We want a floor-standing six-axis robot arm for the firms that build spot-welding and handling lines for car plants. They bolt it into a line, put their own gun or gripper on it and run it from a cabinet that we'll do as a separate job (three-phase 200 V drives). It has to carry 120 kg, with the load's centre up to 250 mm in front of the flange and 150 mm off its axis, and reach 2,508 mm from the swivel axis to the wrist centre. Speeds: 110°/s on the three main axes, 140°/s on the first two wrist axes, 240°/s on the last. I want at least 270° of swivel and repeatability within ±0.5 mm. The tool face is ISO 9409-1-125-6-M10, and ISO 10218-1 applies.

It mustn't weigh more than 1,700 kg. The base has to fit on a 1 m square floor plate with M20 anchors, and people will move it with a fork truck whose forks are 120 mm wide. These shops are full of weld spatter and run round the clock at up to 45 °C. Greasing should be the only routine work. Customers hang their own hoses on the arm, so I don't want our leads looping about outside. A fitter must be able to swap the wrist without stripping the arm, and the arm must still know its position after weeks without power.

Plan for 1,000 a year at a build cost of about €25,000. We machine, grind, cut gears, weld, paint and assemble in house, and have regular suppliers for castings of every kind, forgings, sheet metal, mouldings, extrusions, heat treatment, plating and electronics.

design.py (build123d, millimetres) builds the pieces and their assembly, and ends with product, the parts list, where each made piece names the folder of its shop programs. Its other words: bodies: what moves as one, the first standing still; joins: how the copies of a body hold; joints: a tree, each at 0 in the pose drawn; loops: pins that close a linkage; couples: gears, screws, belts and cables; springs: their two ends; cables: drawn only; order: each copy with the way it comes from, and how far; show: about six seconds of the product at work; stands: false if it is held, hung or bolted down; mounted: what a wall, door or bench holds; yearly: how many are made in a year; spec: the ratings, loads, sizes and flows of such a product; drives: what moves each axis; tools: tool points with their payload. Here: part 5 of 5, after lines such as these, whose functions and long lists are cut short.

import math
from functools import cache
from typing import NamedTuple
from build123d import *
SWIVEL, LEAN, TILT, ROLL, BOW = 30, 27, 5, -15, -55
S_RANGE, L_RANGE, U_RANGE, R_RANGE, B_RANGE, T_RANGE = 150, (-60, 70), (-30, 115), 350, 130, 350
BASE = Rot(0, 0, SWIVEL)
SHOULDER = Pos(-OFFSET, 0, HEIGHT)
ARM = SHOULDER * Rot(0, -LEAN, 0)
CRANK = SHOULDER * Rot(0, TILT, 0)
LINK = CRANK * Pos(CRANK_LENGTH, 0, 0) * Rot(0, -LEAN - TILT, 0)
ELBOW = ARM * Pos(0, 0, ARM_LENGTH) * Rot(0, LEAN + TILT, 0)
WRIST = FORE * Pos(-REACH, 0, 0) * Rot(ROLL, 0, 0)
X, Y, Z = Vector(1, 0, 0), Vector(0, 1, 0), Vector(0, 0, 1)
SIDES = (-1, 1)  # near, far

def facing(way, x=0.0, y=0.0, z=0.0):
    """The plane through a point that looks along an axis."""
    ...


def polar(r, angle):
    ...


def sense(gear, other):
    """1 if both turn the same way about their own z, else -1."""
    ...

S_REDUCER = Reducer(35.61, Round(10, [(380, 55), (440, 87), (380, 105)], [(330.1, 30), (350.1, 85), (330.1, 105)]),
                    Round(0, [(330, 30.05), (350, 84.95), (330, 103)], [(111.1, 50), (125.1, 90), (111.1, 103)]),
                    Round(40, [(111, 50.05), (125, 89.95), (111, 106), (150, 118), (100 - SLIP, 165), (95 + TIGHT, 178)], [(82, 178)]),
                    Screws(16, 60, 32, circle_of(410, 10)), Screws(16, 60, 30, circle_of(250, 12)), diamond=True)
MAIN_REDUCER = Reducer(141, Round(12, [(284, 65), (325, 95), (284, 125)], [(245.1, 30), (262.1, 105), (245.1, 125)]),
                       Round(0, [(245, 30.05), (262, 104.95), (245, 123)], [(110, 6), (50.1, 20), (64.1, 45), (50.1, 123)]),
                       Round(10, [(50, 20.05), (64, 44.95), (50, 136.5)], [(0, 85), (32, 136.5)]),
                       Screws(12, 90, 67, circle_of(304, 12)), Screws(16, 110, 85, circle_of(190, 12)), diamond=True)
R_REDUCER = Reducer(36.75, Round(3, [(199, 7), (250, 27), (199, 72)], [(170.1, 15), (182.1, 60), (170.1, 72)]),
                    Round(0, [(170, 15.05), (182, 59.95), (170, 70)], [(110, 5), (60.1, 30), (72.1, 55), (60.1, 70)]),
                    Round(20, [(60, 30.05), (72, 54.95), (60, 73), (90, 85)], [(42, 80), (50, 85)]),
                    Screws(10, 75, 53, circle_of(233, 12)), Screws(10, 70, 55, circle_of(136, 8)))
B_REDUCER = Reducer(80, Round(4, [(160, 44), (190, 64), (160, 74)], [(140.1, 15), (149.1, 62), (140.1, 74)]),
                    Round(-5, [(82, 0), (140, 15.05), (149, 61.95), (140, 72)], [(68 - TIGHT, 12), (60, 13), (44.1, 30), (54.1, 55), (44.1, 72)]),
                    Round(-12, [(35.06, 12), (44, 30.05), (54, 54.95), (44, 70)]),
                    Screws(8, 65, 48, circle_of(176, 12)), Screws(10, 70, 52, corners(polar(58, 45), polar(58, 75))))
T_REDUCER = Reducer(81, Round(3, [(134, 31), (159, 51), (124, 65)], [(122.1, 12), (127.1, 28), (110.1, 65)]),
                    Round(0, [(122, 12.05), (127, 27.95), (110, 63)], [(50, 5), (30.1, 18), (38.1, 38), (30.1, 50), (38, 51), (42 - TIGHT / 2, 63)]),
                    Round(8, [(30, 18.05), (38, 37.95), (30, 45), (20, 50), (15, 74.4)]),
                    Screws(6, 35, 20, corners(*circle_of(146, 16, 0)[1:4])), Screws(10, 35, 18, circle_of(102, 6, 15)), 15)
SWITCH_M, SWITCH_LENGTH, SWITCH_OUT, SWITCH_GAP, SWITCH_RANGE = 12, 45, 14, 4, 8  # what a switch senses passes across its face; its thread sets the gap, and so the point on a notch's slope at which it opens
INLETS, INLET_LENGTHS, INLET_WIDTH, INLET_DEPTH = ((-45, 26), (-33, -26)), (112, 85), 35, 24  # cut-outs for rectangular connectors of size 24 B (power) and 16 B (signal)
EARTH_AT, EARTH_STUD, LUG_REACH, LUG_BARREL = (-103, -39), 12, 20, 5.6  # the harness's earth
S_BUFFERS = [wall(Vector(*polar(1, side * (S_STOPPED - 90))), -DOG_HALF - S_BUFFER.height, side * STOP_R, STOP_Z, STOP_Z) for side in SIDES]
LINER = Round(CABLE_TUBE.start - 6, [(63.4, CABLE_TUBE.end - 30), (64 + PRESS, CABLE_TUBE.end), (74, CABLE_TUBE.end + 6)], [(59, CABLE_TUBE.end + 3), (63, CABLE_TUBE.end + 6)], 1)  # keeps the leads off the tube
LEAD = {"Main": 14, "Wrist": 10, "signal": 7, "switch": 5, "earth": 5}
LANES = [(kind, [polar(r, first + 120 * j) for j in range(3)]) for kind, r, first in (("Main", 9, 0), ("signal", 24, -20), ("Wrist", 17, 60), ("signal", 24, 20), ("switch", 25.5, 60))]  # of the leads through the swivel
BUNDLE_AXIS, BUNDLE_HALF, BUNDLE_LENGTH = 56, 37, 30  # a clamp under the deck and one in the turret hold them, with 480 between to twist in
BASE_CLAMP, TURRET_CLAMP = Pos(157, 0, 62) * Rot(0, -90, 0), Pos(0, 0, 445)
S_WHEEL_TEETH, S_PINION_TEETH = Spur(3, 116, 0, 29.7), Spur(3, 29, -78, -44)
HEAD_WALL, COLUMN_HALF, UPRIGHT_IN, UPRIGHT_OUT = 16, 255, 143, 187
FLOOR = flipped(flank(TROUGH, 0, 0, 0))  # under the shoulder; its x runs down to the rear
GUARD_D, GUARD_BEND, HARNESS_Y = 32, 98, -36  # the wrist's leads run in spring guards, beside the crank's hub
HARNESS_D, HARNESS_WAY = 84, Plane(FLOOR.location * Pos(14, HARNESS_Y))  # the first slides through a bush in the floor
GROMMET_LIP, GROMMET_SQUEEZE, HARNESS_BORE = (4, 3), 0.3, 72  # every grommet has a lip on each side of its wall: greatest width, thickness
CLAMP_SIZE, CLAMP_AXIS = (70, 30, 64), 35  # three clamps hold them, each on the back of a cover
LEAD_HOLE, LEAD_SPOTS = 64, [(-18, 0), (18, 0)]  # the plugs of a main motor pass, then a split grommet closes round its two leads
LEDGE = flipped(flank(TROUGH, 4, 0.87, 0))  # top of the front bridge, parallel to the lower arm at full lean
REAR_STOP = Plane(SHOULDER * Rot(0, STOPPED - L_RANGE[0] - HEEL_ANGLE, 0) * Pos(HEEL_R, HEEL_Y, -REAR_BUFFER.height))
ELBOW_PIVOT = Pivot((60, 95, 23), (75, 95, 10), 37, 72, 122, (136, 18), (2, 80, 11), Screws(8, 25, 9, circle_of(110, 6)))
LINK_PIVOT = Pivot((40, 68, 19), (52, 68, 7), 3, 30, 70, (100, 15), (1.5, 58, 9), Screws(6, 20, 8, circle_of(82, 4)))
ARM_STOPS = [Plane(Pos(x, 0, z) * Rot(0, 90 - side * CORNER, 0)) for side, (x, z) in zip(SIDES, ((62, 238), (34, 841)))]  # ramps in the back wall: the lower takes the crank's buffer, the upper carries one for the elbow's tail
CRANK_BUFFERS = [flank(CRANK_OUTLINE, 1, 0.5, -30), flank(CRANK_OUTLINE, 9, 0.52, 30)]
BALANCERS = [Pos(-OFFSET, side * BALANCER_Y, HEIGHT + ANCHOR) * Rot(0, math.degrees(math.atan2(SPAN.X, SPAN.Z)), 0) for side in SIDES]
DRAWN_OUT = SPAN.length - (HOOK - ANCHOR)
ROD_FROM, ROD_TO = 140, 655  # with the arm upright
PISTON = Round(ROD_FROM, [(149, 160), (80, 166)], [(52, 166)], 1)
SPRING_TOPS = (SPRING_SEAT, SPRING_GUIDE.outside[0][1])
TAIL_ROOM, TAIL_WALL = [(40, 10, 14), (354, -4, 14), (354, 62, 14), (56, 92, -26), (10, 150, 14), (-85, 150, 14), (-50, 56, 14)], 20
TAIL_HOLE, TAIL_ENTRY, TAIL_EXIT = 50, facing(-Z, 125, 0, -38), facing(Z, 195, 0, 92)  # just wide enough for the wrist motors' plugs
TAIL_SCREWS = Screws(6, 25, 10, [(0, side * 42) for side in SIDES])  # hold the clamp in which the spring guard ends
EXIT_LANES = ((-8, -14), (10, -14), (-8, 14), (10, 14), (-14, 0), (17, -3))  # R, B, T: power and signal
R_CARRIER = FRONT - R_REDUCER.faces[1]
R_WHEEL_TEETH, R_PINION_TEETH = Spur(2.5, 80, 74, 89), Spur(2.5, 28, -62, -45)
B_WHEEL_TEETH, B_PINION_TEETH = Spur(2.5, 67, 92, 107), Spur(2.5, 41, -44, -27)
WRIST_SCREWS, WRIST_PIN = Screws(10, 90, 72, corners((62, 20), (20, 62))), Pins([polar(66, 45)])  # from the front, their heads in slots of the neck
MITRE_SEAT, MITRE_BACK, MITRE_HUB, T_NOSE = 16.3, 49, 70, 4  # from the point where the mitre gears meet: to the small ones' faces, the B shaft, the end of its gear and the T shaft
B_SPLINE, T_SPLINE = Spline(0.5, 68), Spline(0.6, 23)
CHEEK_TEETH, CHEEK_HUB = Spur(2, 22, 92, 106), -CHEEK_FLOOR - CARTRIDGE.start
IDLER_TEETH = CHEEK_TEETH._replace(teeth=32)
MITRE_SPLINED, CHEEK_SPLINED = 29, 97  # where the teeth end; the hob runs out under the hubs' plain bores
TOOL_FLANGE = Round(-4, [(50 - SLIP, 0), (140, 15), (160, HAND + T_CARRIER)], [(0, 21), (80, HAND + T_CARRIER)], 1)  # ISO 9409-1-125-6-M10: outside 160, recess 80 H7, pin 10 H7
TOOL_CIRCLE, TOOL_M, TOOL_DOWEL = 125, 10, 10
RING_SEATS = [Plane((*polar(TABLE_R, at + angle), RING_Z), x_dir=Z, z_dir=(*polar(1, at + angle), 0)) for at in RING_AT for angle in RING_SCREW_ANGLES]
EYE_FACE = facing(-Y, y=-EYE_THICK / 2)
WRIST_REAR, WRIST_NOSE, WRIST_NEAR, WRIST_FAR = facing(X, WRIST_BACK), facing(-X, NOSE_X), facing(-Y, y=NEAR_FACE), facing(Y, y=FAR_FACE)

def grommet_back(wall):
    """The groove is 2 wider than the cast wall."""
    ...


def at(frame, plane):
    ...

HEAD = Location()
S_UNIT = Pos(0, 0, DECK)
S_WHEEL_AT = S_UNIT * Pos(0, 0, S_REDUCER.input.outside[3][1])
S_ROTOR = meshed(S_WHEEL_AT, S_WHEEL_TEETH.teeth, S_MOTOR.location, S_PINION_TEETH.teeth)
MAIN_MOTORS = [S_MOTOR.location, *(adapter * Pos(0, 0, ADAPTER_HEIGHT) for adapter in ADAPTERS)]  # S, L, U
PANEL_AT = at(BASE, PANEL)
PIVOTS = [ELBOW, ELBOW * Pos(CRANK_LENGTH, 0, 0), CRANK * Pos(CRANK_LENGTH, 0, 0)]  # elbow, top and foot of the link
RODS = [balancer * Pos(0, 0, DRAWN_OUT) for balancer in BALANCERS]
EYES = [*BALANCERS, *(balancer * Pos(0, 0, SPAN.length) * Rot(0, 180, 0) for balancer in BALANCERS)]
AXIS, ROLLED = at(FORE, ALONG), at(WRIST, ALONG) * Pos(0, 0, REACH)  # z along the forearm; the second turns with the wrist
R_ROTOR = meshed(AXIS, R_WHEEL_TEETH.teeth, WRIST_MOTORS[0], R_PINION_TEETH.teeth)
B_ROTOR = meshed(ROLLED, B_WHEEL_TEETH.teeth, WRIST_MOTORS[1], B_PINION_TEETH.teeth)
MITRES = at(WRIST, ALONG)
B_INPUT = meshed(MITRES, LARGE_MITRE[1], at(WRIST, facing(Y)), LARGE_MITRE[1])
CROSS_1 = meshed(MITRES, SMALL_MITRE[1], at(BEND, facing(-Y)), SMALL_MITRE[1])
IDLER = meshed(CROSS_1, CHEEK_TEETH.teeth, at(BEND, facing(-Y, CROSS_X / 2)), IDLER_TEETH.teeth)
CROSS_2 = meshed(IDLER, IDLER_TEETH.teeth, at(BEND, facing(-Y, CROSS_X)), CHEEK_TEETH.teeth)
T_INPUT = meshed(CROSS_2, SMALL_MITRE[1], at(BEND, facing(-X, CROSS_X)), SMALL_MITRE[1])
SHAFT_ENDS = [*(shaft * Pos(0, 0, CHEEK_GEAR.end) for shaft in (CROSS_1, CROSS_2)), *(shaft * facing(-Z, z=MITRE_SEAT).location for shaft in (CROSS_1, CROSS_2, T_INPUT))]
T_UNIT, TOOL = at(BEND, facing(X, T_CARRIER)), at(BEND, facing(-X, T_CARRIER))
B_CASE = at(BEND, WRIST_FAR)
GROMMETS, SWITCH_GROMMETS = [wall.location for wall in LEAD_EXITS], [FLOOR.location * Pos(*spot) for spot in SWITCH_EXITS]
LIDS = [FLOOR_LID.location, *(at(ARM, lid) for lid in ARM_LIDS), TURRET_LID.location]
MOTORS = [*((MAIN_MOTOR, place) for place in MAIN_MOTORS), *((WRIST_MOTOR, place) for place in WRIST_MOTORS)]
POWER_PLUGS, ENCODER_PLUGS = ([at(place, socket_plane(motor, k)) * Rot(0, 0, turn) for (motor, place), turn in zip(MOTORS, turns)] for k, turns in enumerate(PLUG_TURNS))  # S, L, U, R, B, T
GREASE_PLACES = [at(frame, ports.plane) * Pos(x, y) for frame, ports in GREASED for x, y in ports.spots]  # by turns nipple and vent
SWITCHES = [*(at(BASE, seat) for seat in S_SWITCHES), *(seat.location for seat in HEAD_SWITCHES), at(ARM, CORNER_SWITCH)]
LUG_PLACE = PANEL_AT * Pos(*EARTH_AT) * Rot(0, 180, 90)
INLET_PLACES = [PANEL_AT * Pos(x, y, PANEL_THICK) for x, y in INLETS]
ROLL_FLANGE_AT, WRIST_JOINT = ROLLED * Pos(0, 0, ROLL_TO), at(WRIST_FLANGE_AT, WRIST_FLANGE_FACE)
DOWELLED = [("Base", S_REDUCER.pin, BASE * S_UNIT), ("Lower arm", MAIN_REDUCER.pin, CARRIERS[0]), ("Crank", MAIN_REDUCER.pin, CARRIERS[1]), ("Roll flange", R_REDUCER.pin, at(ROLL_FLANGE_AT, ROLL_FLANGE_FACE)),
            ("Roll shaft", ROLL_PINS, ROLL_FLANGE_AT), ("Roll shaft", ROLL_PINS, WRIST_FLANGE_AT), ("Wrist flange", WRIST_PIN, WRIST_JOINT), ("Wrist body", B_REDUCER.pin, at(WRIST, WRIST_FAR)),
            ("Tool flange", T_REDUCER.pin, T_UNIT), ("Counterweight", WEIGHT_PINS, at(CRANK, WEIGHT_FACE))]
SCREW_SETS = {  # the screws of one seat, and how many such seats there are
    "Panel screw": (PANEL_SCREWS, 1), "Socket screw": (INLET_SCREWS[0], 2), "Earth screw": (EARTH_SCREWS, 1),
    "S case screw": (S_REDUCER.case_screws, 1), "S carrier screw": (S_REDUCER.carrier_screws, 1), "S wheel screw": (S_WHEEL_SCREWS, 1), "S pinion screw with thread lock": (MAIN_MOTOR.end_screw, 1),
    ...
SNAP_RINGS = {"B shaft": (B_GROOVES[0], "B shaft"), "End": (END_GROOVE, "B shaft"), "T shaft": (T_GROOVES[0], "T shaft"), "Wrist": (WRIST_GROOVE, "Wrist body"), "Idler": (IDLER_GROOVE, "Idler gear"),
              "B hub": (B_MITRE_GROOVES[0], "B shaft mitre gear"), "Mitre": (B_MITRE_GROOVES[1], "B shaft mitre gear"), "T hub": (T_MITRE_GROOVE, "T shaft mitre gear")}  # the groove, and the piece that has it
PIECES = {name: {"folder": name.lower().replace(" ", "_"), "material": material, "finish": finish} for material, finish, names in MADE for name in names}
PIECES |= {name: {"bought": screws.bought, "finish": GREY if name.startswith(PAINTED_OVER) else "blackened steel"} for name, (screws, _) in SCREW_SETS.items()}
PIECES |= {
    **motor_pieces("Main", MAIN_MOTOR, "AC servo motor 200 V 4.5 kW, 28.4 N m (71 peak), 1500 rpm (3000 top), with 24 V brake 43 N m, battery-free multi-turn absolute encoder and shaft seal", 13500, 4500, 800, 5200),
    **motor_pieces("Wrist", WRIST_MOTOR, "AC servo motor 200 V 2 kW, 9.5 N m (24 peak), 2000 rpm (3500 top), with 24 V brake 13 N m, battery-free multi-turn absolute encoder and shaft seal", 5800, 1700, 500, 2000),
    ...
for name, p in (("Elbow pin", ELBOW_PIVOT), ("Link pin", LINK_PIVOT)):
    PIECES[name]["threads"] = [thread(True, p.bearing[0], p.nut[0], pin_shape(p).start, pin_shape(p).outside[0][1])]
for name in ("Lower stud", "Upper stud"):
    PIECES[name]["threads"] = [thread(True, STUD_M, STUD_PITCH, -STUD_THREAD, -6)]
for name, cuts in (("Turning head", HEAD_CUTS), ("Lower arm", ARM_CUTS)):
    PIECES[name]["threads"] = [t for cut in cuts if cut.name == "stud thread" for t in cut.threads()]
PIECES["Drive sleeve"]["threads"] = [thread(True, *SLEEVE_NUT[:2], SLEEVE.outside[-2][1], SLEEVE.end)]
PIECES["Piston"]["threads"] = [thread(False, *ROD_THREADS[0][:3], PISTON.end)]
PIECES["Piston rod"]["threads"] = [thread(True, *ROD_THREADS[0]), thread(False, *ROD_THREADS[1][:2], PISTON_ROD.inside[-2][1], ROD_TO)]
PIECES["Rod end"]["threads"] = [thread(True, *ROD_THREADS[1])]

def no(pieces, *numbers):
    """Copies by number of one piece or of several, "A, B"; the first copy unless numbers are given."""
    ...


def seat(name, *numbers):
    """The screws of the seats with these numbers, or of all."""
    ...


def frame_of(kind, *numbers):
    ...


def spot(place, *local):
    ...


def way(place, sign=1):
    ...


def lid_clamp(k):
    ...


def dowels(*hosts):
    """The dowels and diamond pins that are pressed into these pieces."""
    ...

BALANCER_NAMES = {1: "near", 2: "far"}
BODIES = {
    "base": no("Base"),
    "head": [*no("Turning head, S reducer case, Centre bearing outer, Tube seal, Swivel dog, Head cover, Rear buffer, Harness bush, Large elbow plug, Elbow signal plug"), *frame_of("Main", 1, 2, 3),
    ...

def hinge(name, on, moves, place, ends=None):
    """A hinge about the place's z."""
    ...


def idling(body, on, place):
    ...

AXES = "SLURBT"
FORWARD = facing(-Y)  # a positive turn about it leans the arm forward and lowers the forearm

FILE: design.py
JOINTS = [
    hinge("S", "base", "head", S_UNIT, [SWIVEL - S_RANGE, SWIVEL + S_RANGE]),
    hinge("L", "head", "lower arm", at(SHOULDER, FORWARD), [end - LEAN for end in L_RANGE]),
    hinge("U", "head", "crank", at(SHOULDER, FORWARD), [end + TILT for end in U_RANGE]),
    hinge("elbow", "lower arm", "upper arm", at(ELBOW, FORWARD)),
    hinge("link foot", "crank", "link", at(LINK, FORWARD)),
    hinge("R", "upper arm", "wrist", AXIS * Pos(0, 0, R_CARRIER), [-R_RANGE - ROLL, R_RANGE - ROLL]),
    hinge("B", "wrist", "hand", at(WRIST, facing(Y)), [-B_RANGE - BOW, B_RANGE - BOW]),
    hinge("T", "hand", "flange", TOOL, [-T_RANGE, T_RANGE]),
    *(joint for k, side in BALANCER_NAMES.items() for joint in (
        hinge(f"{side} balancer", "head", f"{side} balancer", at(BALANCERS[k - 1], FORWARD)),
        {"name": f"{side} rod", "type": "slide", "on": f"{side} balancer", "moves": f"{side} rod", "at": spot(RODS[k - 1], 0, 0, ROD_TO), "axis": way(RODS[k - 1]), "range": [-DRAWN_OUT, 170 - DRAWN_OUT]})),
    idling("S wheel", "head", S_WHEEL_AT), idling("S rotor", "head", S_ROTOR), idling("L rotor", "head", MAIN_MOTORS[1]), idling("U rotor", "head", MAIN_MOTORS[2]),
    idling("R wheel", "upper arm", AXIS), idling("R rotor", "upper arm", R_ROTOR),
    # a shaft on a joint's axis stands on the link against which its ratio holds, which is not always the one with its bearings
    idling("B input", "hand", B_INPUT), idling("B mitre", "wrist", MITRES), idling("B shaft", "upper arm", ROLLED), idling("B rotor", "upper arm", B_ROTOR),
    idling("T input", "flange", T_INPUT), idling("T mitre", "hand", T_INPUT), idling("second cross shaft", "hand", CROSS_2), idling("idler", "hand", IDLER), idling("first cheek gear", "hand", CROSS_1),
    idling("first cross shaft", "wrist", CROSS_1), idling("T rotor", "wrist", MITRES),
]
LOOPS = [{"between": ["link", "upper arm"], "at": spot(PIVOTS[1]), "axis": [0, 1, 0]},
         *({"between": [f"{side} rod", "lower arm"], "at": spot(EYES[k + 1]), "axis": [0, 1, 0]} for k, side in BALANCER_NAMES.items()),
         # these three are splines, not pins: they pass the wrist drives from link to link, so that the B motor turns with R too, and the T motor with R and B
         {"between": ["B shaft", "B mitre"], "at": spot(MITRES, B_SPLINE.minor / 2 + 1, 0, MITRE_BACK + 10), "axis": way(ROLLED)},
         {"between": ["T input", "T mitre"], "at": spot(T_INPUT, T_SPLINE.minor / 2 + 1, 0, MITRE_SPLINED - 5), "axis": way(T_INPUT)},
         {"between": ["first cross shaft", "first cheek gear"], "at": spot(CROSS_1, T_SPLINE.minor / 2 + 1, 0, CHEEK_SPLINED + 5), "axis": way(CROSS_1)}]


def geared(follows, drive, gears, places, teeth=(1, 1)):
    return {"follows": follows, "drive": drive, "between": gears, "ratio": sense(*places) * teeth[1] / teeth[0]}


def reduced(follows, drive, ratio, *parts):
    return {"follows": follows, "drive": drive, "ratio": ratio, "between": list(parts), "unit": True}


COUPLES = [
    reduced("S wheel", "S", S_REDUCER.ratio, "S reducer centre gear-1", "S reducer carrier-1"),
    geared("S rotor", "S wheel", no("S pinion, S wheel"), (S_ROTOR, S_WHEEL_AT), (S_PINION_TEETH.teeth, S_WHEEL_TEETH.teeth)),
    reduced("L rotor", "L", MAIN_REDUCER.ratio, *no("Main reducer input gear, Main reducer carrier", 1)),
    reduced("U rotor", "U", -MAIN_REDUCER.ratio, *no("Main reducer input gear, Main reducer carrier", 2)),
    reduced("R wheel", "R", -R_REDUCER.ratio, *no("R reducer centre gear, R reducer carrier")),
    geared("R rotor", "R wheel", no("R pinion, R wheel"), (R_ROTOR, AXIS), (R_PINION_TEETH.teeth, R_WHEEL_TEETH.teeth)),
    reduced("B input", "B", -B_REDUCER.ratio - 1, *no("B reducer input shaft, B reducer carrier")),
    geared("B mitre", "B input", no("B shaft mitre gear, Large mitre gear"), (MITRES, B_INPUT), (B_REDUCER.ratio + 1, B_REDUCER.ratio)),  # the gears are 1 : 1; this ratio takes off the turn of the hand
    geared("B rotor", "B shaft", no("B pinion, B wheel"), (B_ROTOR, ROLLED), (B_PINION_TEETH.teeth, B_WHEEL_TEETH.teeth)),
    reduced("T input", "T", T_REDUCER.ratio - 1, *no("T reducer input shaft, T reducer carrier")),
    geared("second cross shaft", "T mitre", no("Small mitre gear", 2, 3), (CROSS_2, T_INPUT)),
    geared("idler", "second cross shaft", ["Idler gear-1", "Cheek gear-2"], (IDLER, CROSS_2), (IDLER_TEETH.teeth, CHEEK_TEETH.teeth)),
    geared("first cheek gear", "idler", no("Cheek gear, Idler gear"), (CROSS_1, IDLER), (CHEEK_TEETH.teeth, IDLER_TEETH.teeth)),
    geared("T rotor", "first cross shaft", no("T shaft mitre gear, Small mitre gear"), (MITRES, CROSS_1)),
]
DRIVES = [{"joint": joint, "by": no(f"{kind} motor stator, {kind} motor rotor", k), "rated": rated, "peak": peak, "speed": speed, "brake": True, **more} for joint, kind, k, rated, peak, speed, more in (
    ("S", "Main", 1, 3100, 7800, 110, {}), ("L", "Main", 2, 3100, 7800, 110, {}), ("U", "Main", 3, 3100, 7800, 110, {}),
    ("R", "Wrist", 1, 780, 1900, 140, {}), ("B", "Wrist", 2, 780, 1900, 140, {"with": "R"}), ("T", "Wrist", 3, 410, 1000, 240, {"with": "R"}))]  # the T motor turns with B as well


def pressed(hosts, *guests):
    return [[guest, host, "press"] for host in no(hosts) for guest in guests] if "-" not in hosts else [[guest, hosts, "press"] for guest in guests]


JOINS = [
    *pressed("Base", "Cable tube-1"), *pressed("Cable tube", "Tube liner-1"), *pressed("Seal cover", "Gear case seal-1"), *pressed("Connector panel", "Earth stud-1"), *pressed("S reducer centre gear", "Centre bearing inner-1"),
    *pressed("Turning head", *no("Tube seal, Harness bush"), *no("Power grommet", 1, 2, 3), *no("Signal grommet", 1, 2)),
    *pressed("Lower arm", *no("Shoulder bearing outer, Hub cap")), *pressed("Crank", "Hub cap-2"), *pressed("Link", *no("Link bearing cup, Link seal", 1, 2, 3, 4)),
    *pressed("Elbow housing", *no("Elbow bearing cup, Elbow seal, Dowel", 1, 2), *no("Sleeve bearing outer, Tail grommet")), *pressed("Forearm", *no("Roll bearing outer, Roll seal")), *pressed("Roll flange", "Shaft seal-1"),
    *pressed("Wrist flange", "Middle bearing outer-1"), *pressed("B shaft", *no("Needle bearing", 1, 2), *no("Shaft bearing inner, End bearing outer")), *pressed("T shaft", "End bearing inner-1"),
    *pressed("B shaft mitre gear", *no("Wrist bearing inner, Mitre bearing outer")), *pressed("Large mitre gear-1", "Input bearing inner-1"), *pressed("B reducer carrier", "Input bearing outer-1"),
    *pressed("T shaft mitre gear", "Mitre bearing inner-1"), *pressed("Small mitre gear-3", "Mitre bearing inner-2"), *pressed("T reducer carrier", "Mitre bearing outer-2"),
    *pressed("Wrist body", *no("Nose cap, Cheek seal"), *no("Wrist bearing outer", 1, 2)), *pressed("Idler gear", "Idler bearing outer-1"),
    *pressed("B reducer input shaft", "Large mitre gear-1"), ["Coupling-1", "Wrist motor rotor-3", "clamp"],
    *(join for host in dict.fromkeys(host for host, *_ in DOWELLED) for join in pressed(host, *dowels(host))),
    *(join for k in (1, 2) for join in (*pressed(f"Cartridge-{k}", *no("Cross bearing outer", 2 * k - 1, 2 * k)),
                                        [*no("Barrel ring, Barrel", k), "weld"], [*no("Barrel top, Barrel", k), "weld"],
                                        *([*no(fit, k), "press"] for fit in ("Guide ring, Barrel top", "Guide tube, Balancer foot", "Piston bush, Piston rod", "Rod bush, Guide ring", "Rod wiper, Guide ring")))),
    *([*no(f"{name} snap ring, {host}"), "snap"] for name, (_, host) in SNAP_RINGS.items()), *([f"{axis} shaft snap ring-2", f"{axis} shaft-1", "snap"] for axis in "BT"),
    *([*no("Eye bearing outer, Balancer eye", k), "press"] for k in (1, 2, 3, 4)),
    # the plugs are pushed on and held by their own coupling nuts
    *pressed("Main motor stator", *no("Large elbow plug, Elbow signal plug")), *(join for k in (1, 2) for join in pressed(f"Main motor stator-{k + 1}", *no("Straight plug, Straight signal plug", k))),
    *(join for k in (1, 2, 3) for join in pressed(f"Wrist motor stator-{k}", f"Elbow plug-{k}", f"Elbow signal plug-{k + 1}")),
]


# ---------------------------------------------------------------- order of assembly
def put(what, place=None, travel=0, sign=1):
    """A step: it comes down the place's z, or up it."""
    return {"put": [what] if isinstance(what, str) else what, **({"from": way(place, sign), "travel": travel} if place else {})}


def screwed(name, place, *numbers, sign=1):
    return put(seat(name, *numbers), place, SCREW_SETS[name][0].length + 30, sign)


def built(name, steps, *how, **more):
    """A group that is built aside and then put in."""
    return [{"group": name, "steps": steps}, put("@" + name, *how, **more)]


def keyed(key, shaft, *then):
    """A key is laid into its keyway from the side."""
    return {"put": [key], "path": [list(Plane(shaft).x_dir * 8), *([step * v for v in way(shaft)] for step in then)]}


def motor(kind, k):
    return [*frame_of(kind, k), f"{kind} motor rotor-{k}"]


NEAR, FAR, UP = facing(-Y).location, facing(Y).location, Location()
SIDE_WAYS = ((1, NEAR), (2, FAR))


def from_both_sides(pieces, first, travel):
    return [put(no(pieces, first + k - 1), side, travel) for k, side in SIDE_WAYS]


def pinned(kind, pivot, k):
    travel = 2 * pivot.ear + 40
    return [put(f"{kind} pin-{k}", NEAR, travel), screwed(f"{kind} cap screw", NEAR, 2 * k - 1), *(put(f"{kind} {part}-{k}", FAR, 80) for part in ("collar", "locknut", "cap")), screwed(f"{kind} cap screw", FAR, 2 * k)]


def balancer_steps(k, side):
    """A press holds the foot against the springs while its screws go in."""
    axis = BALANCERS[k - 1]

    def eye(j, holder, sign):
        return [put(f"Balancer eye-{j}"), put(no("Eye bearing inner, Eye bearing outer", j), at(EYES[j - 1], EYE_FACE), 40), put(f"{holder}-{k}", axis, 60, sign), screwed("Eye screw", axis, j, sign=sign)]

    steps = [put(f"Barrel-{k}"), put(f"Barrel ring-{k}", axis, 30, -1), put(f"Barrel top-{k}", axis, 30),
             *built(f"guide ring {k}", [put(f"Guide ring-{k}"), put(f"Rod bush-{k}", axis, 80), put(f"Rod wiper-{k}", axis, 50)], axis, 600, -1),
             *(put(f"{part}-{k}", axis, 600, -1) for part in ("Spring guide", "Outer spring", "Inner spring")),
             *built(f"rod {k}", [put(f"Piston rod-{k}"), put(f"Piston bush-{k}", axis, 50, -1), put(f"Piston-{k}", axis, 50, -1)], axis, 650, -1),
             *built(f"foot {k}", [*eye(k, "Balancer foot", 1), put(f"Guide tube-{k}", axis, 50)], axis, 350, -1), screwed("Barrel screw", axis, k),
             *built(f"rod end {k}", eye(k + 2, "Rod end", -1), axis, 60)]
    return [put(no("Lower stud, Upper stud", k), side, 60), *built(f"balancer {k}", steps, side, 60), put(no("Stud cap", k, k + 2), side, 30), screwed("Stud screw with thread lock", side, k, k + 2)]


def end_steps(k):
    return [put(f"End washer-{k}", SHAFT_ENDS[k - 1], 30), screwed("End screw with thread lock", SHAFT_ENDS[k - 1], k)]


def cartridge_steps(k, shaft):
    bearings = [no("Cross bearing inner, Cross bearing outer", j) for j in (2 * k - 1, 2 * k)]
    steps = [put(f"Cartridge-{k}"), put(bearings[0], shaft, 20, -1), put(f"Cross spacer-{k}", shaft, 50), put(bearings[1], shaft, 20), put(f"Cross shaft-{k}", shaft, 100), put(f"Small mitre gear-{k}", shaft, 40, -1), *end_steps(k + 2)]
    return [*built(f"cartridge {k}", steps, shaft, 110), screwed("Cartridge screw", shaft, k), put(f"Cheek gear-{k}", shaft, 40), *end_steps(k)]


def bearing(place, k=1):
    return no(f"{place} bearing inner, {place} bearing outer", k)


def shimmed(gear, shim, rings, axis):
    """A mitre gear takes its shim and its bearing."""
    return [put(gear), put(shim, axis, 30), put(rings, axis, 30)]


def port_steps(*numbers):
    return [put(f"{part}-{k}", GREASE_PLACES[2 * k - 2 + j], 20) for k in numbers for j, part in enumerate(("Grease nipple", "Vent plug"))]


def lid_steps(k):
    """The clamp is closed round the harness outside the window, then goes in on its cover."""
    lid = LIDS[k - 1]
    return [*built(f"harness cover {k}", [put(f"Harness cover-{k}"), put(lid_clamp(k), lid, 20, -1), screwed("Harness clamp screw", lid, k)], lid, 100), screwed("Harness cover screw", lid, k)]


def wrist_screw_steps():
    """Each is laid into its slot from the side."""
    joint = Plane(WRIST_JOINT)
    return [{"put": [screw], "path": [list(joint.z_dir * (WRIST_SCREWS.length + 2)), list(joint.x_dir * x + joint.y_dir * y)]} for screw, (x, y) in zip(seat("Wrist screw"), WRIST_SCREWS.spots)]


def wrist_motor_steps(k, axis):
    steps = [put(motor("Wrist", k)), put(f"{axis} pinion-1", AXIS, 70, -1), put(f"Pinion washer-{k}", AXIS, 60, -1), screwed("Pinion screw with thread lock", AXIS, k, sign=-1)]
    return [*built(f"{axis} motor", steps, AXIS, 120), screwed("Wrist motor screw", AXIS, k)]


PANEL_STEPS = [put("Connector panel-1"), put("Earth stud-1", PANEL_AT, 20), put("Earth lug-1", LUG_PLACE, 20), put("Earth nut-1", LUG_PLACE, 20),
               put(no("Harness socket, Signal socket"), PANEL_AT, 40), screwed("Socket screw", PANEL_AT)]
HEAD_STEPS = [
    put("Turning head-1"), put("Tube seal-1", UP, 120, -1),
    *built("S reducer", [put(no("S reducer case, S reducer carrier, S reducer centre gear")), put("S wheel-1", UP, 80), screwed("S wheel screw", UP), put(bearing("Centre"), UP, 30)], UP, 120, -1),
    screwed("S case screw", UP, sign=-1), put("Swivel dog-1", UP, 30, -1), screwed("Dog screw", UP, sign=-1),
]
SHAFT_STEPS = [
    put("B shaft-1"), put("Needle bearing-1", AXIS, 350, -1), put("Needle bearing-2", AXIS, 350), put("T shaft-1", AXIS, 1350, -1), put("T shaft snap ring-2", AXIS, 40),
    put(bearing("End"), AXIS, 40), put(no("End snap ring, T shaft snap ring"), AXIS, 30),
    *built("wrist flange", [put("Wrist flange-1"), put(bearing("Middle"), AXIS, 20), put(dowels("Wrist flange"), AXIS, 20, -1)], AXIS, 350, -1),
    *built("roll shaft", [put("Roll shaft-1"), put(dowels("Roll shaft")[:2], AXIS, 20), put(dowels("Roll shaft")[2:], AXIS, 20, -1)], AXIS, 1070), screwed("Roll shaft screw", AXIS, 2, sign=-1),
]
FOREARM_STEPS = [
    put("Forearm-1"), put(bearing("Roll"), AXIS, 50, -1), put("Roll seal-1", AXIS, 30, -1), *built("shafts", SHAFT_STEPS, AXIS, 1060, -1),
    *built("roll flange", [put("Roll flange-1"), put(dowels("Roll flange"), AXIS, 20)], AXIS, 350), screwed("Roll shaft screw", AXIS, 1), put("Shaft seal-1", AXIS, 330),
    put(no("R reducer case, R reducer carrier, R reducer centre gear"), AXIS, 330), screwed("R carrier screw", AXIS), put("Drive sleeve-1", AXIS, 250), screwed("Sleeve screw", AXIS),
    *built("elbow housing", [put("Elbow housing-1"), *from_both_sides("Elbow bearing cone, Elbow bearing cup", 1, 50), *from_both_sides("Elbow seal", 1, 30), put(no("Dowel", 1, 2), AXIS, 30), *port_steps(7, 8)], AXIS, 300),
    screwed("Forearm screw", AXIS, sign=-1), put(bearing("Sleeve"), AXIS, 150), keyed("Sleeve key-1", AXIS, 50), put("R wheel-1", AXIS, 130), put("Sleeve locknut-1", AXIS, 110),
    put("B shaft snap ring-2", AXIS, 100), keyed("B shaft key-1", ROLLED, 80), put("B wheel-1", AXIS, 100),
    *built("gear case", [put("Gear case-1"), *port_steps(4)], AXIS, 110), screwed("Gear case screw", AXIS), put(bearing("Shaft"), AXIS, 110), put("B shaft snap ring-1", AXIS, 100),
    *built("seal cover", [put("Seal cover-1"), put("Gear case seal-1", AXIS, 20, -1)], AXIS, 100), screwed("Seal cover screw", AXIS),
    *built("T motor", [put(motor("Wrist", 3)), put("Coupling-1", AXIS, 40, -1)], AXIS, 100), screwed("Wrist motor screw", AXIS, 3), *wrist_motor_steps(1, "R"), *wrist_motor_steps(2, "B"),
]
WRIST_STEPS = [  # a unit of its own; the first cartridge lines up the fork before the B reducer is bolted
    put("Wrist body-1"),
    put(bearing("Wrist"), MITRES, 130, -1), put("Wrist snap ring-1", MITRES, 120, -1),
    *built("mitres", [put("B shaft mitre gear-1"), put(bearing("Mitre"), MITRES, 30, -1), put("Mitre snap ring-1", MITRES, 20, -1),
                      *built("first T mitre", [put("T shaft mitre gear-1"), put("Small shim-1", MITRES, 30)], MITRES, 30, -1), put("T hub snap ring-1", MITRES, 40), put("Large shim-1", MITRES, 30)], MITRES, 130, -1),
    put("B hub snap ring-1", MITRES, 260),
    put("Nose cap-1", AXIS, 30, -1), put(bearing("Wrist", 2), at(WRIST, WRIST_NEAR), 30), put("Cheek seal-1", at(WRIST, WRIST_NEAR), 20), put("Bend housing-1", TOOL, 200), put(dowels("Wrist body"), B_CASE, 60), *cartridge_steps(1, CROSS_1),
    *built("B reducer", [put(no("B reducer case, B reducer carrier, B reducer input shaft")), *built("B mitre", shimmed("Large mitre gear-1", "Large shim-2", bearing("Input"), B_CASE), B_CASE, 40, -1)], B_CASE, 100),
    screwed("B carrier screw", B_CASE), put("B cover-1", B_CASE, 40), screwed("B cover screw", B_CASE), *cartridge_steps(2, CROSS_2), put("Idler stud-1", IDLER, 50),
    *built("idler", [put("Idler gear-1"), put(bearing("Idler"), IDLER, 20), put("Idler snap ring-1", IDLER, 20)], IDLER, 40), put("Idler washer-1", IDLER, 30), screwed("Idler screw", IDLER),
    put("Cheek cover-1", IDLER, 20), screwed("Cheek cover screw", IDLER),
    *built("T reducer", [put(no("T reducer case, T reducer carrier, T reducer input shaft")),
                         *built("last T mitre", shimmed("Small mitre gear-3", "Small shim-2", bearing("Mitre", 2), T_INPUT), T_UNIT, 40), *end_steps(5)], TOOL, 70),
    screwed("T case screw", TOOL), *built("tool flange", [put("Tool flange-1"), put(dowels("Tool flange"), T_UNIT, 20)], TOOL, 20), screwed("Tool flange screw", TOOL), *port_steps(5, 6),
]
ARM_STEPS = [
    put("Lower arm-1"), put("Buffer-6", at(ARM, ARM_STOPS[1]), 30), put(bearing("Shoulder"), FAR, 240), put("Overrun switch-5", SWITCHES[4], 50), put("Switch nut-5", SWITCHES[4], 30), put("Crank-1", FAR, 240),
    *(put(f"Buffer-{k + 4}", at(CRANK, plane), 30) for k, plane in enumerate(CRANK_BUFFERS)), put(["Hub cap-1", *dowels("Lower arm")], NEAR, 30), put(["Hub cap-2", *dowels("Crank")], FAR, 30),
]
ORDER = [
    put("Base-1"), put("Cable tube-1", UP, 130), put("Tube liner-1", UP, 260), put(dowels("Base"), UP, 100), *(put(f"Swivel buffer-{k}", at(BASE, S_BUFFERS[k - 1]), 30) for k in (1, 2)),
    put(no("Overrun switch", 1, 2), UP, 50), put(no("Switch nut", 1, 2), UP, 30), put("Earth washer-1", UP, 10), screwed("Earth screw", UP),
    *built("head", HEAD_STEPS, UP, 240), screwed("S carrier screw", UP, sign=-1),
    *(put(f"Swivel ring-{k}", RING_SEATS[3 * k - 2].location, 40) for k in (1, 2)), *(screwed("Ring screw with thread lock", plane.location, k + 1) for k, plane in enumerate(RING_SEATS)),
    put(no("Buffer", 1, 2, 3), LEDGE.location, 50), put("Rear buffer-1", REAR_STOP.location, 50), put("Reducing bush-1", GREASE_PLACES[0], 20), *port_steps(1),
    *(put(no(part, 3, 4), SWITCHES[2], 50, -1) for part in ("Overrun switch", "Switch nut")),
    # the harness comes from the bench on its panel and is drawn in from the base, plugs first
    *built("panel", PANEL_STEPS, PANEL_AT, 50), screwed("Panel screw", PANEL_AT), *(put(f"Power grommet-{k}", place, 22) for k, place in enumerate(GROMMETS, 1)),
    put(["Harness bush-1", *no("Signal grommet", 1, 2)], FLOOR.location, 25), put("Base cable clamp-1", UP, 130, -1), screwed("Base clamp screw", UP, sign=-1), *lid_steps(4), *lid_steps(1),
    *built("S motor", [put(motor("Main", 1)), put("S pinion-1", UP, 80, -1), put("S pinion washer-1", UP, 40, -1), screwed("S pinion screw with thread lock", UP, sign=-1)], UP, 110), screwed("Main motor screw", UP, 1),
    *built("arm and crank", ARM_STEPS, UP, 450),
    *(step for k, side in SIDE_WAYS for step in (
        put(no("Main reducer case, Main reducer carrier, Main reducer input gear", k), side, 90), screwed("Main carrier screw", side, k), put(f"Motor adapter-{k}", side, 60), screwed("Adapter screw", side, k),
        *port_steps(k + 1), put(motor("Main", k + 1), side, 80), screwed("Main motor screw", side, k + 1))),
    *built("upper arm", [*FOREARM_STEPS, *built("wrist", WRIST_STEPS, AXIS, 320, -1), *wrist_screw_steps()], ARM, 200), *pinned("Elbow", ELBOW_PIVOT, 1),
    *built("link", [put("Link-1"), *(step for k in (1, 3) for parts in ("Link bearing cone, Link bearing cup", "Link seal") for step in from_both_sides(parts, k, 40)), *port_steps(9, 10)], ELBOW * Rot(0, 55, 0), 350),
    *pinned("Link", LINK_PIVOT, 1), *pinned("Link", LINK_PIVOT, 2),
    *built("counterweight", [put("Counterweight-1"), put(dowels("Counterweight"), FAR, 20)], NEAR, 80), screwed("Counterweight screw", FAR),
    *(step for k, side in SIDE_WAYS for step in balancer_steps(k, side)),
    *lid_steps(2), *lid_steps(3), {"put": ["Tail clamp-1"], "path": [list(Plane(ELBOW).z_dir * -25), list(Plane(ELBOW).x_dir * 150), list(Y * 200)]},
    screwed("Tail clamp screw", at(ELBOW, TAIL_ENTRY)), put("Tail grommet-1", at(ELBOW, TAIL_EXIT), 30),
    put(no("Large elbow plug, Elbow signal plug"), POWER_PLUGS[0], 12), put(no("Straight plug, Straight signal plug", 1, 2), UP, 12, -1),
    put([*no("Elbow plug", 1, 2, 3), *no("Elbow signal plug", 2, 3, 4)], POWER_PLUGS[3], 12), put("Head cover-1", FAR, 20), screwed("Head cover screw", FAR),
]

# ---------------------------------------------------------------- electrics
# The cabinet feeds both sockets of the base's panel; its amplifiers, brake supply and stop chain are left out.
# Rails: three-phase 200 V from six amplifiers, 28 A (75 peak) to each main motor and 12 A (34 peak) to each wrist motor; 24 V 5 A for the brakes
# and switches; 5 V 1.5 A for the encoders, whose turn counters need no supply while the power is off.
# Each motor has a power lead from its amplifier and brake output (4 x 6 + 2 x 1 mm2, or 4 x 2.5 + 2 x 0.75) and a shielded lead from its encoder
# to that amplifier's input. The five overrun switches lie in the stop chain, which drops the main contactor and the brakes: those of S
# open at the dog, those of L, U and the parallelogram's corner where a hub's rim ends. The fourth core of each power lead earths its motor; the stud
# earths the panel, and the plant's earth goes under the screw on the foot, whose seat is left bare.
# All leads are clamped in the base and in the turret. Those of the wrist cross the shoulder and the elbow in two spring guards, each clamped at both ends:
# one hangs in a loop in the column (235 of travel), the other across the lower arm from corner to corner (285). Neither is bent under three diameters.
# The sockets' many contacts are not drawn


def point(body, frame, x, y, z, heading, lane=(0, 0)):
    """A point of a cable, in its lane of the bundle. A number as heading is an angle in the frame's xz plane, from +z toward +x."""
    place = frame * Pos(x, y, z) * (heading if isinstance(heading, Location) else Rot(0, heading, 0))
    return [body, spot(place, *lane, 0), way(place)]


def toward(*direction):
    return Plane((0, 0, 0), z_dir=direction).location


def into(body, place, *local, sign=-1):
    """The end of a cable, at a terminal that looks along the place's z."""
    return [body, spot(place, *local), way(place, sign)]

def lead(kind, *through):
    return {"d": LEAD[kind], "finish": "black rubber", "through": list(through)}


def at_socket(k, x, y=0, sign=-1):
    return into("base", INLET_PLACES[k], x, y, -INLET_DEPTH, sign=sign)


def through_bundle_clamp(body, place, lane):
    return [into(body, place, *lane, side * BUNDLE_LENGTH / 2, sign=1) for side in SIDES]


def up_the_swivel(start, ring, j):
    """From a socket through the base's clamp, up the liner and through the turret's clamp into the column."""
    lane = LANES[ring][1][j]
    return [start, *through_bundle_clamp("base", BASE * BASE_CLAMP, lane), point("base", BASE, 76, 0, BASE_CLAMP.position.Z, -90, lane), point("base", BASE, 0, 0, LINER.start - 2, 0, lane),
            *through_bundle_clamp("head", TURRET_CLAMP, lane), point("head", HEAD, -62, 0, 522, -90, lane)]


def at_plug(body, axis, k, angled=True):
    plug, place = MOTORS[axis][0].plugs[k], (POWER_PLUGS, ENCODER_PLUGS)[k][axis]
    return into(body, at(place, plug.mouth)) if angled else into(body, place, 0, 0, plug.end)


def through_grommet(body, hole, wall):
    return [into(body, hole, 0, 0, z, sign=1) for z in (grommet_back(wall), GROMMET_LIP[1])]


def to_swivel_motor(k):
    hole = GROMMETS[0] * Pos(*LEAD_SPOTS[k])
    return [point("head", HEAD, -122 + 14 * k, -100, hole.position.Z + 45, toward(0, -1, -0.5)), into("head", hole, 0, 0, -HEAD_WALL / 2, sign=1), at_plug("head", 0, k)]


def to_shoulder_motor(axis, k):
    side, hole = SIDES[axis - 1], GROMMETS[axis] * Pos(*LEAD_SPOTS[k])
    return [point("head", HEAD, -112, side * 70, 528 - 16 * k, toward(0.2, side, 0.1)), point("head", HEAD, -85, side * (180 + 16 * k), 590, toward(0, side * 0.35, 1)),
            point("head", HEAD, -140 + 16 * k, side * (188 + 14 * k), hole.position.Z, -90),
            *through_grommet("head", hole, HEAD_WALL),
            *([] if k else [point("head", HEAD, -218, side * 322, 678, toward(-0.55, side * 0.3, 0.75))]), at_plug("head", axis, k, False)]


def in_guard(lane, count=None):
    """A lead keeps its lane along the first `count` points of the wrist's harness."""
    points, across_it, before = [], Plane(LIDS[0]).x_dir * lane[0] + Plane(LIDS[0]).z_dir * lane[1], Y
    for body, centre, heading in [*SHOULDER_GUARD, *RISER, *ELBOW_GUARD][:count]:
        turn = before.cross(Vector(heading))
        if turn.length > 1e-6:
            across_it = across_it.rotate(Axis((0, 0, 0), turn), before.get_angle(Vector(heading)))
        points.append([body, list(Vector(centre) + across_it), heading])
        before = Vector(heading)
    return [point("head", HEAD, -142, -78, 555, toward(-0.1, -0.25, 1), lane), *points]


def to_wrist_motor(j, k):
    return [*through_grommet("upper arm", at(ELBOW, TAIL_EXIT) * Pos(*EXIT_LANES[2 * j + k]), TAIL_WALL + 1), at_plug("upper arm", j + 3, k)]


def up_to_switch(body, place, straight):
    return [into(body, place, 0, 0, SWITCH_OUT - SWITCH_LENGTH - before, sign=1) for before in (straight, 0)]


def through_clamp(body, k, sign):
    return [point(body, LIDS[k], 0, side * sign * CLAMP_SIZE[1] / 2, -CLAMP_AXIS, toward(0, sign, 0)) for side in SIDES]


def hanging(body, place, *angles):
    """Points of a guard's bend about the place's origin: it comes down at +x, 0, and goes up at -x, 180."""
    return [point(body, place * Rot(0, angle, 0), GUARD_BEND, 0, 0, 180) for angle in angles]


SHOULDER_GUARD = [
    *through_clamp("head", 0, 1), point("head", HEAD, -148, 152, 583, toward(-0.1, 1, -1)),
    *hanging("head", Pos(-205, 98, 512) * Rot(0, 0, 58), 0, 45, 90), *hanging("head", Pos(-236, 47, 512) * Rot(0, 0, 58), 90, 135, 180),
    point("head", HEAD, -291, HARNESS_Y, 635, -6), point("head", HARNESS_WAY.location, 0, 0, -8, -34),
    point("lower arm", ARM, -101, HARNESS_Y, 22, 17), point("lower arm", ARM, -62, HARNESS_Y + 4, 150, 3), *through_clamp("lower arm", 1, -1),
]
RISER = [point("lower arm", ARM, -78, -66, z, 0) for z in (600, 785)] + [point("lower arm", ARM, -76, -20, 831, toward(0, 1, 0))]  # nothing moves here, and the leads lie bare
ELBOW_GUARD = [
    *through_clamp("lower arm", 2, 1), *hanging("lower arm", ARM * Pos(-20, 0, 507) * Rot(0, 0, 124), 0, 45, 90, 135, 180),
    point("lower arm", ARM, -27, -12, 826, toward(0, 0.16, 1)), point("lower arm", ARM, 12, -2, 909, 50), *(into("upper arm", at(ELBOW, TAIL_ENTRY), 0, 0, z) for z in (TAIL_SCREWS.grip, -TAIL_WALL)),
]
CABLES = [
    *(lead(("Main", "signal")[k], *up_the_swivel(at_socket(k, *((10 + 17 * j, 0), (8 + 10 * j, 8))[k]), k, j), *(to_shoulder_motor(j, k) if j else to_swivel_motor(k)))
      for j in range(3) for k in (0, 1)),
    *(lead(("Wrist", "signal")[k], *up_the_swivel(at_socket(k, *((-8 - 14 * j, 0), (-2 - 10 * j, 8))[k]), k + 2, j),
           *in_guard(polar((5.8, 9.9)[k], 120 * j + 60 * k)), *to_wrist_motor(j, k)) for j in range(3) for k in (0, 1)),
    *({"d": GUARD_D, "finish": "blackened steel", "through": guard} for guard in (SHOULDER_GUARD, ELBOW_GUARD)),
    lead("switch", *up_the_swivel(at_socket(1, -20, -8), 4, 1), *in_guard(polar(12, 30), len(SHOULDER_GUARD)), point("lower arm", ARM, -72, 38, 365, toward(0.3, 0.95, 0)),
         *up_to_switch("lower arm", SWITCHES[4], 120)),
    *(lead("switch", *up_the_swivel(at_socket(1, side * 5 - 5, -8), 4, j), point("head", HEAD, -118, side * 70, 540, toward(0, side * 0.7, 0.7)),
           *through_grommet("head", hole, HEAD_WALL), *up_to_switch("head", place, 5))
      for side, j, hole, place in zip(SIDES, (2, 0), SWITCH_GROMMETS, SWITCHES[2:])),
    *(lead("switch", at_socket(1, side * 5 + 15, -8), point("base", BASE, 160, side * 72, 40, -90), point("base", BASE, -180, side * 85, 40, toward(-0.85, side * 0.35, 0.3)), *up_to_switch("base", place, 20))
      for side, place in zip(SIDES, SWITCHES)),
    lead("earth", into("base", LUG_PLACE * facing(X, LUG_REACH, 0, LUG_BARREL / 2).location, sign=1), point("base", PANEL_AT, -103, 0, -22, 180), point("base", PANEL_AT, -101, -6, -52, 180),
         point("base", PANEL_AT, -95, 12, -72, toward(0.2, 1, 0)), at_socket(0, -46, 8, 1)),
]

SHOW = [(-50, 25, 25, 15, -5, 0, 1.2), (-50, -20, 0, 15, 55, 180, 1.2), (110, -35, -10, 195, 110, 180, 1.8), (110, 20, 35, 195, 100, -90, 1.4), (0, 0, 0, 0, 0, 0, 1.8)]

product = {
    "name": "Six-axis industrial robot arm",
    "yearly": 1000,
    "pieces": PIECES,
    "bodies": BODIES,
    "joins": JOINS,
    "joints": JOINTS,
    "loops": LOOPS,
    "couples": COUPLES,
    "drives": DRIVES,
    "springs": [{"copy": f"{name} spring-{k}", "from": [f"{side} rod", spot(RODS[k - 1], 0, 0, PISTON.outside[0][1])], "to": [f"{side} balancer", spot(BALANCERS[k - 1], 0, 0, top)]}
                for k, side in BALANCER_NAMES.items() for name, top in zip(("Outer", "Inner"), SPRING_TOPS)],
    "cables": CABLES,
    "order": ORDER,
    "tools": [{"on": "Tool flange-1", "at": spot(TOOL, 0, 0, TOOL_FLANGE.end), "payload_kg": 120}],
    "stands": False,
    "mounted": ["Base-1"],
    "show": [{"move": dict(zip(AXES, pose)), "seconds": seconds} for *pose, seconds in SHOW],
    "spec": {"grams": 1_500_000, "mates": [["Tool flange-1", f"PCD {TOOL_CIRCLE}"]]},
}
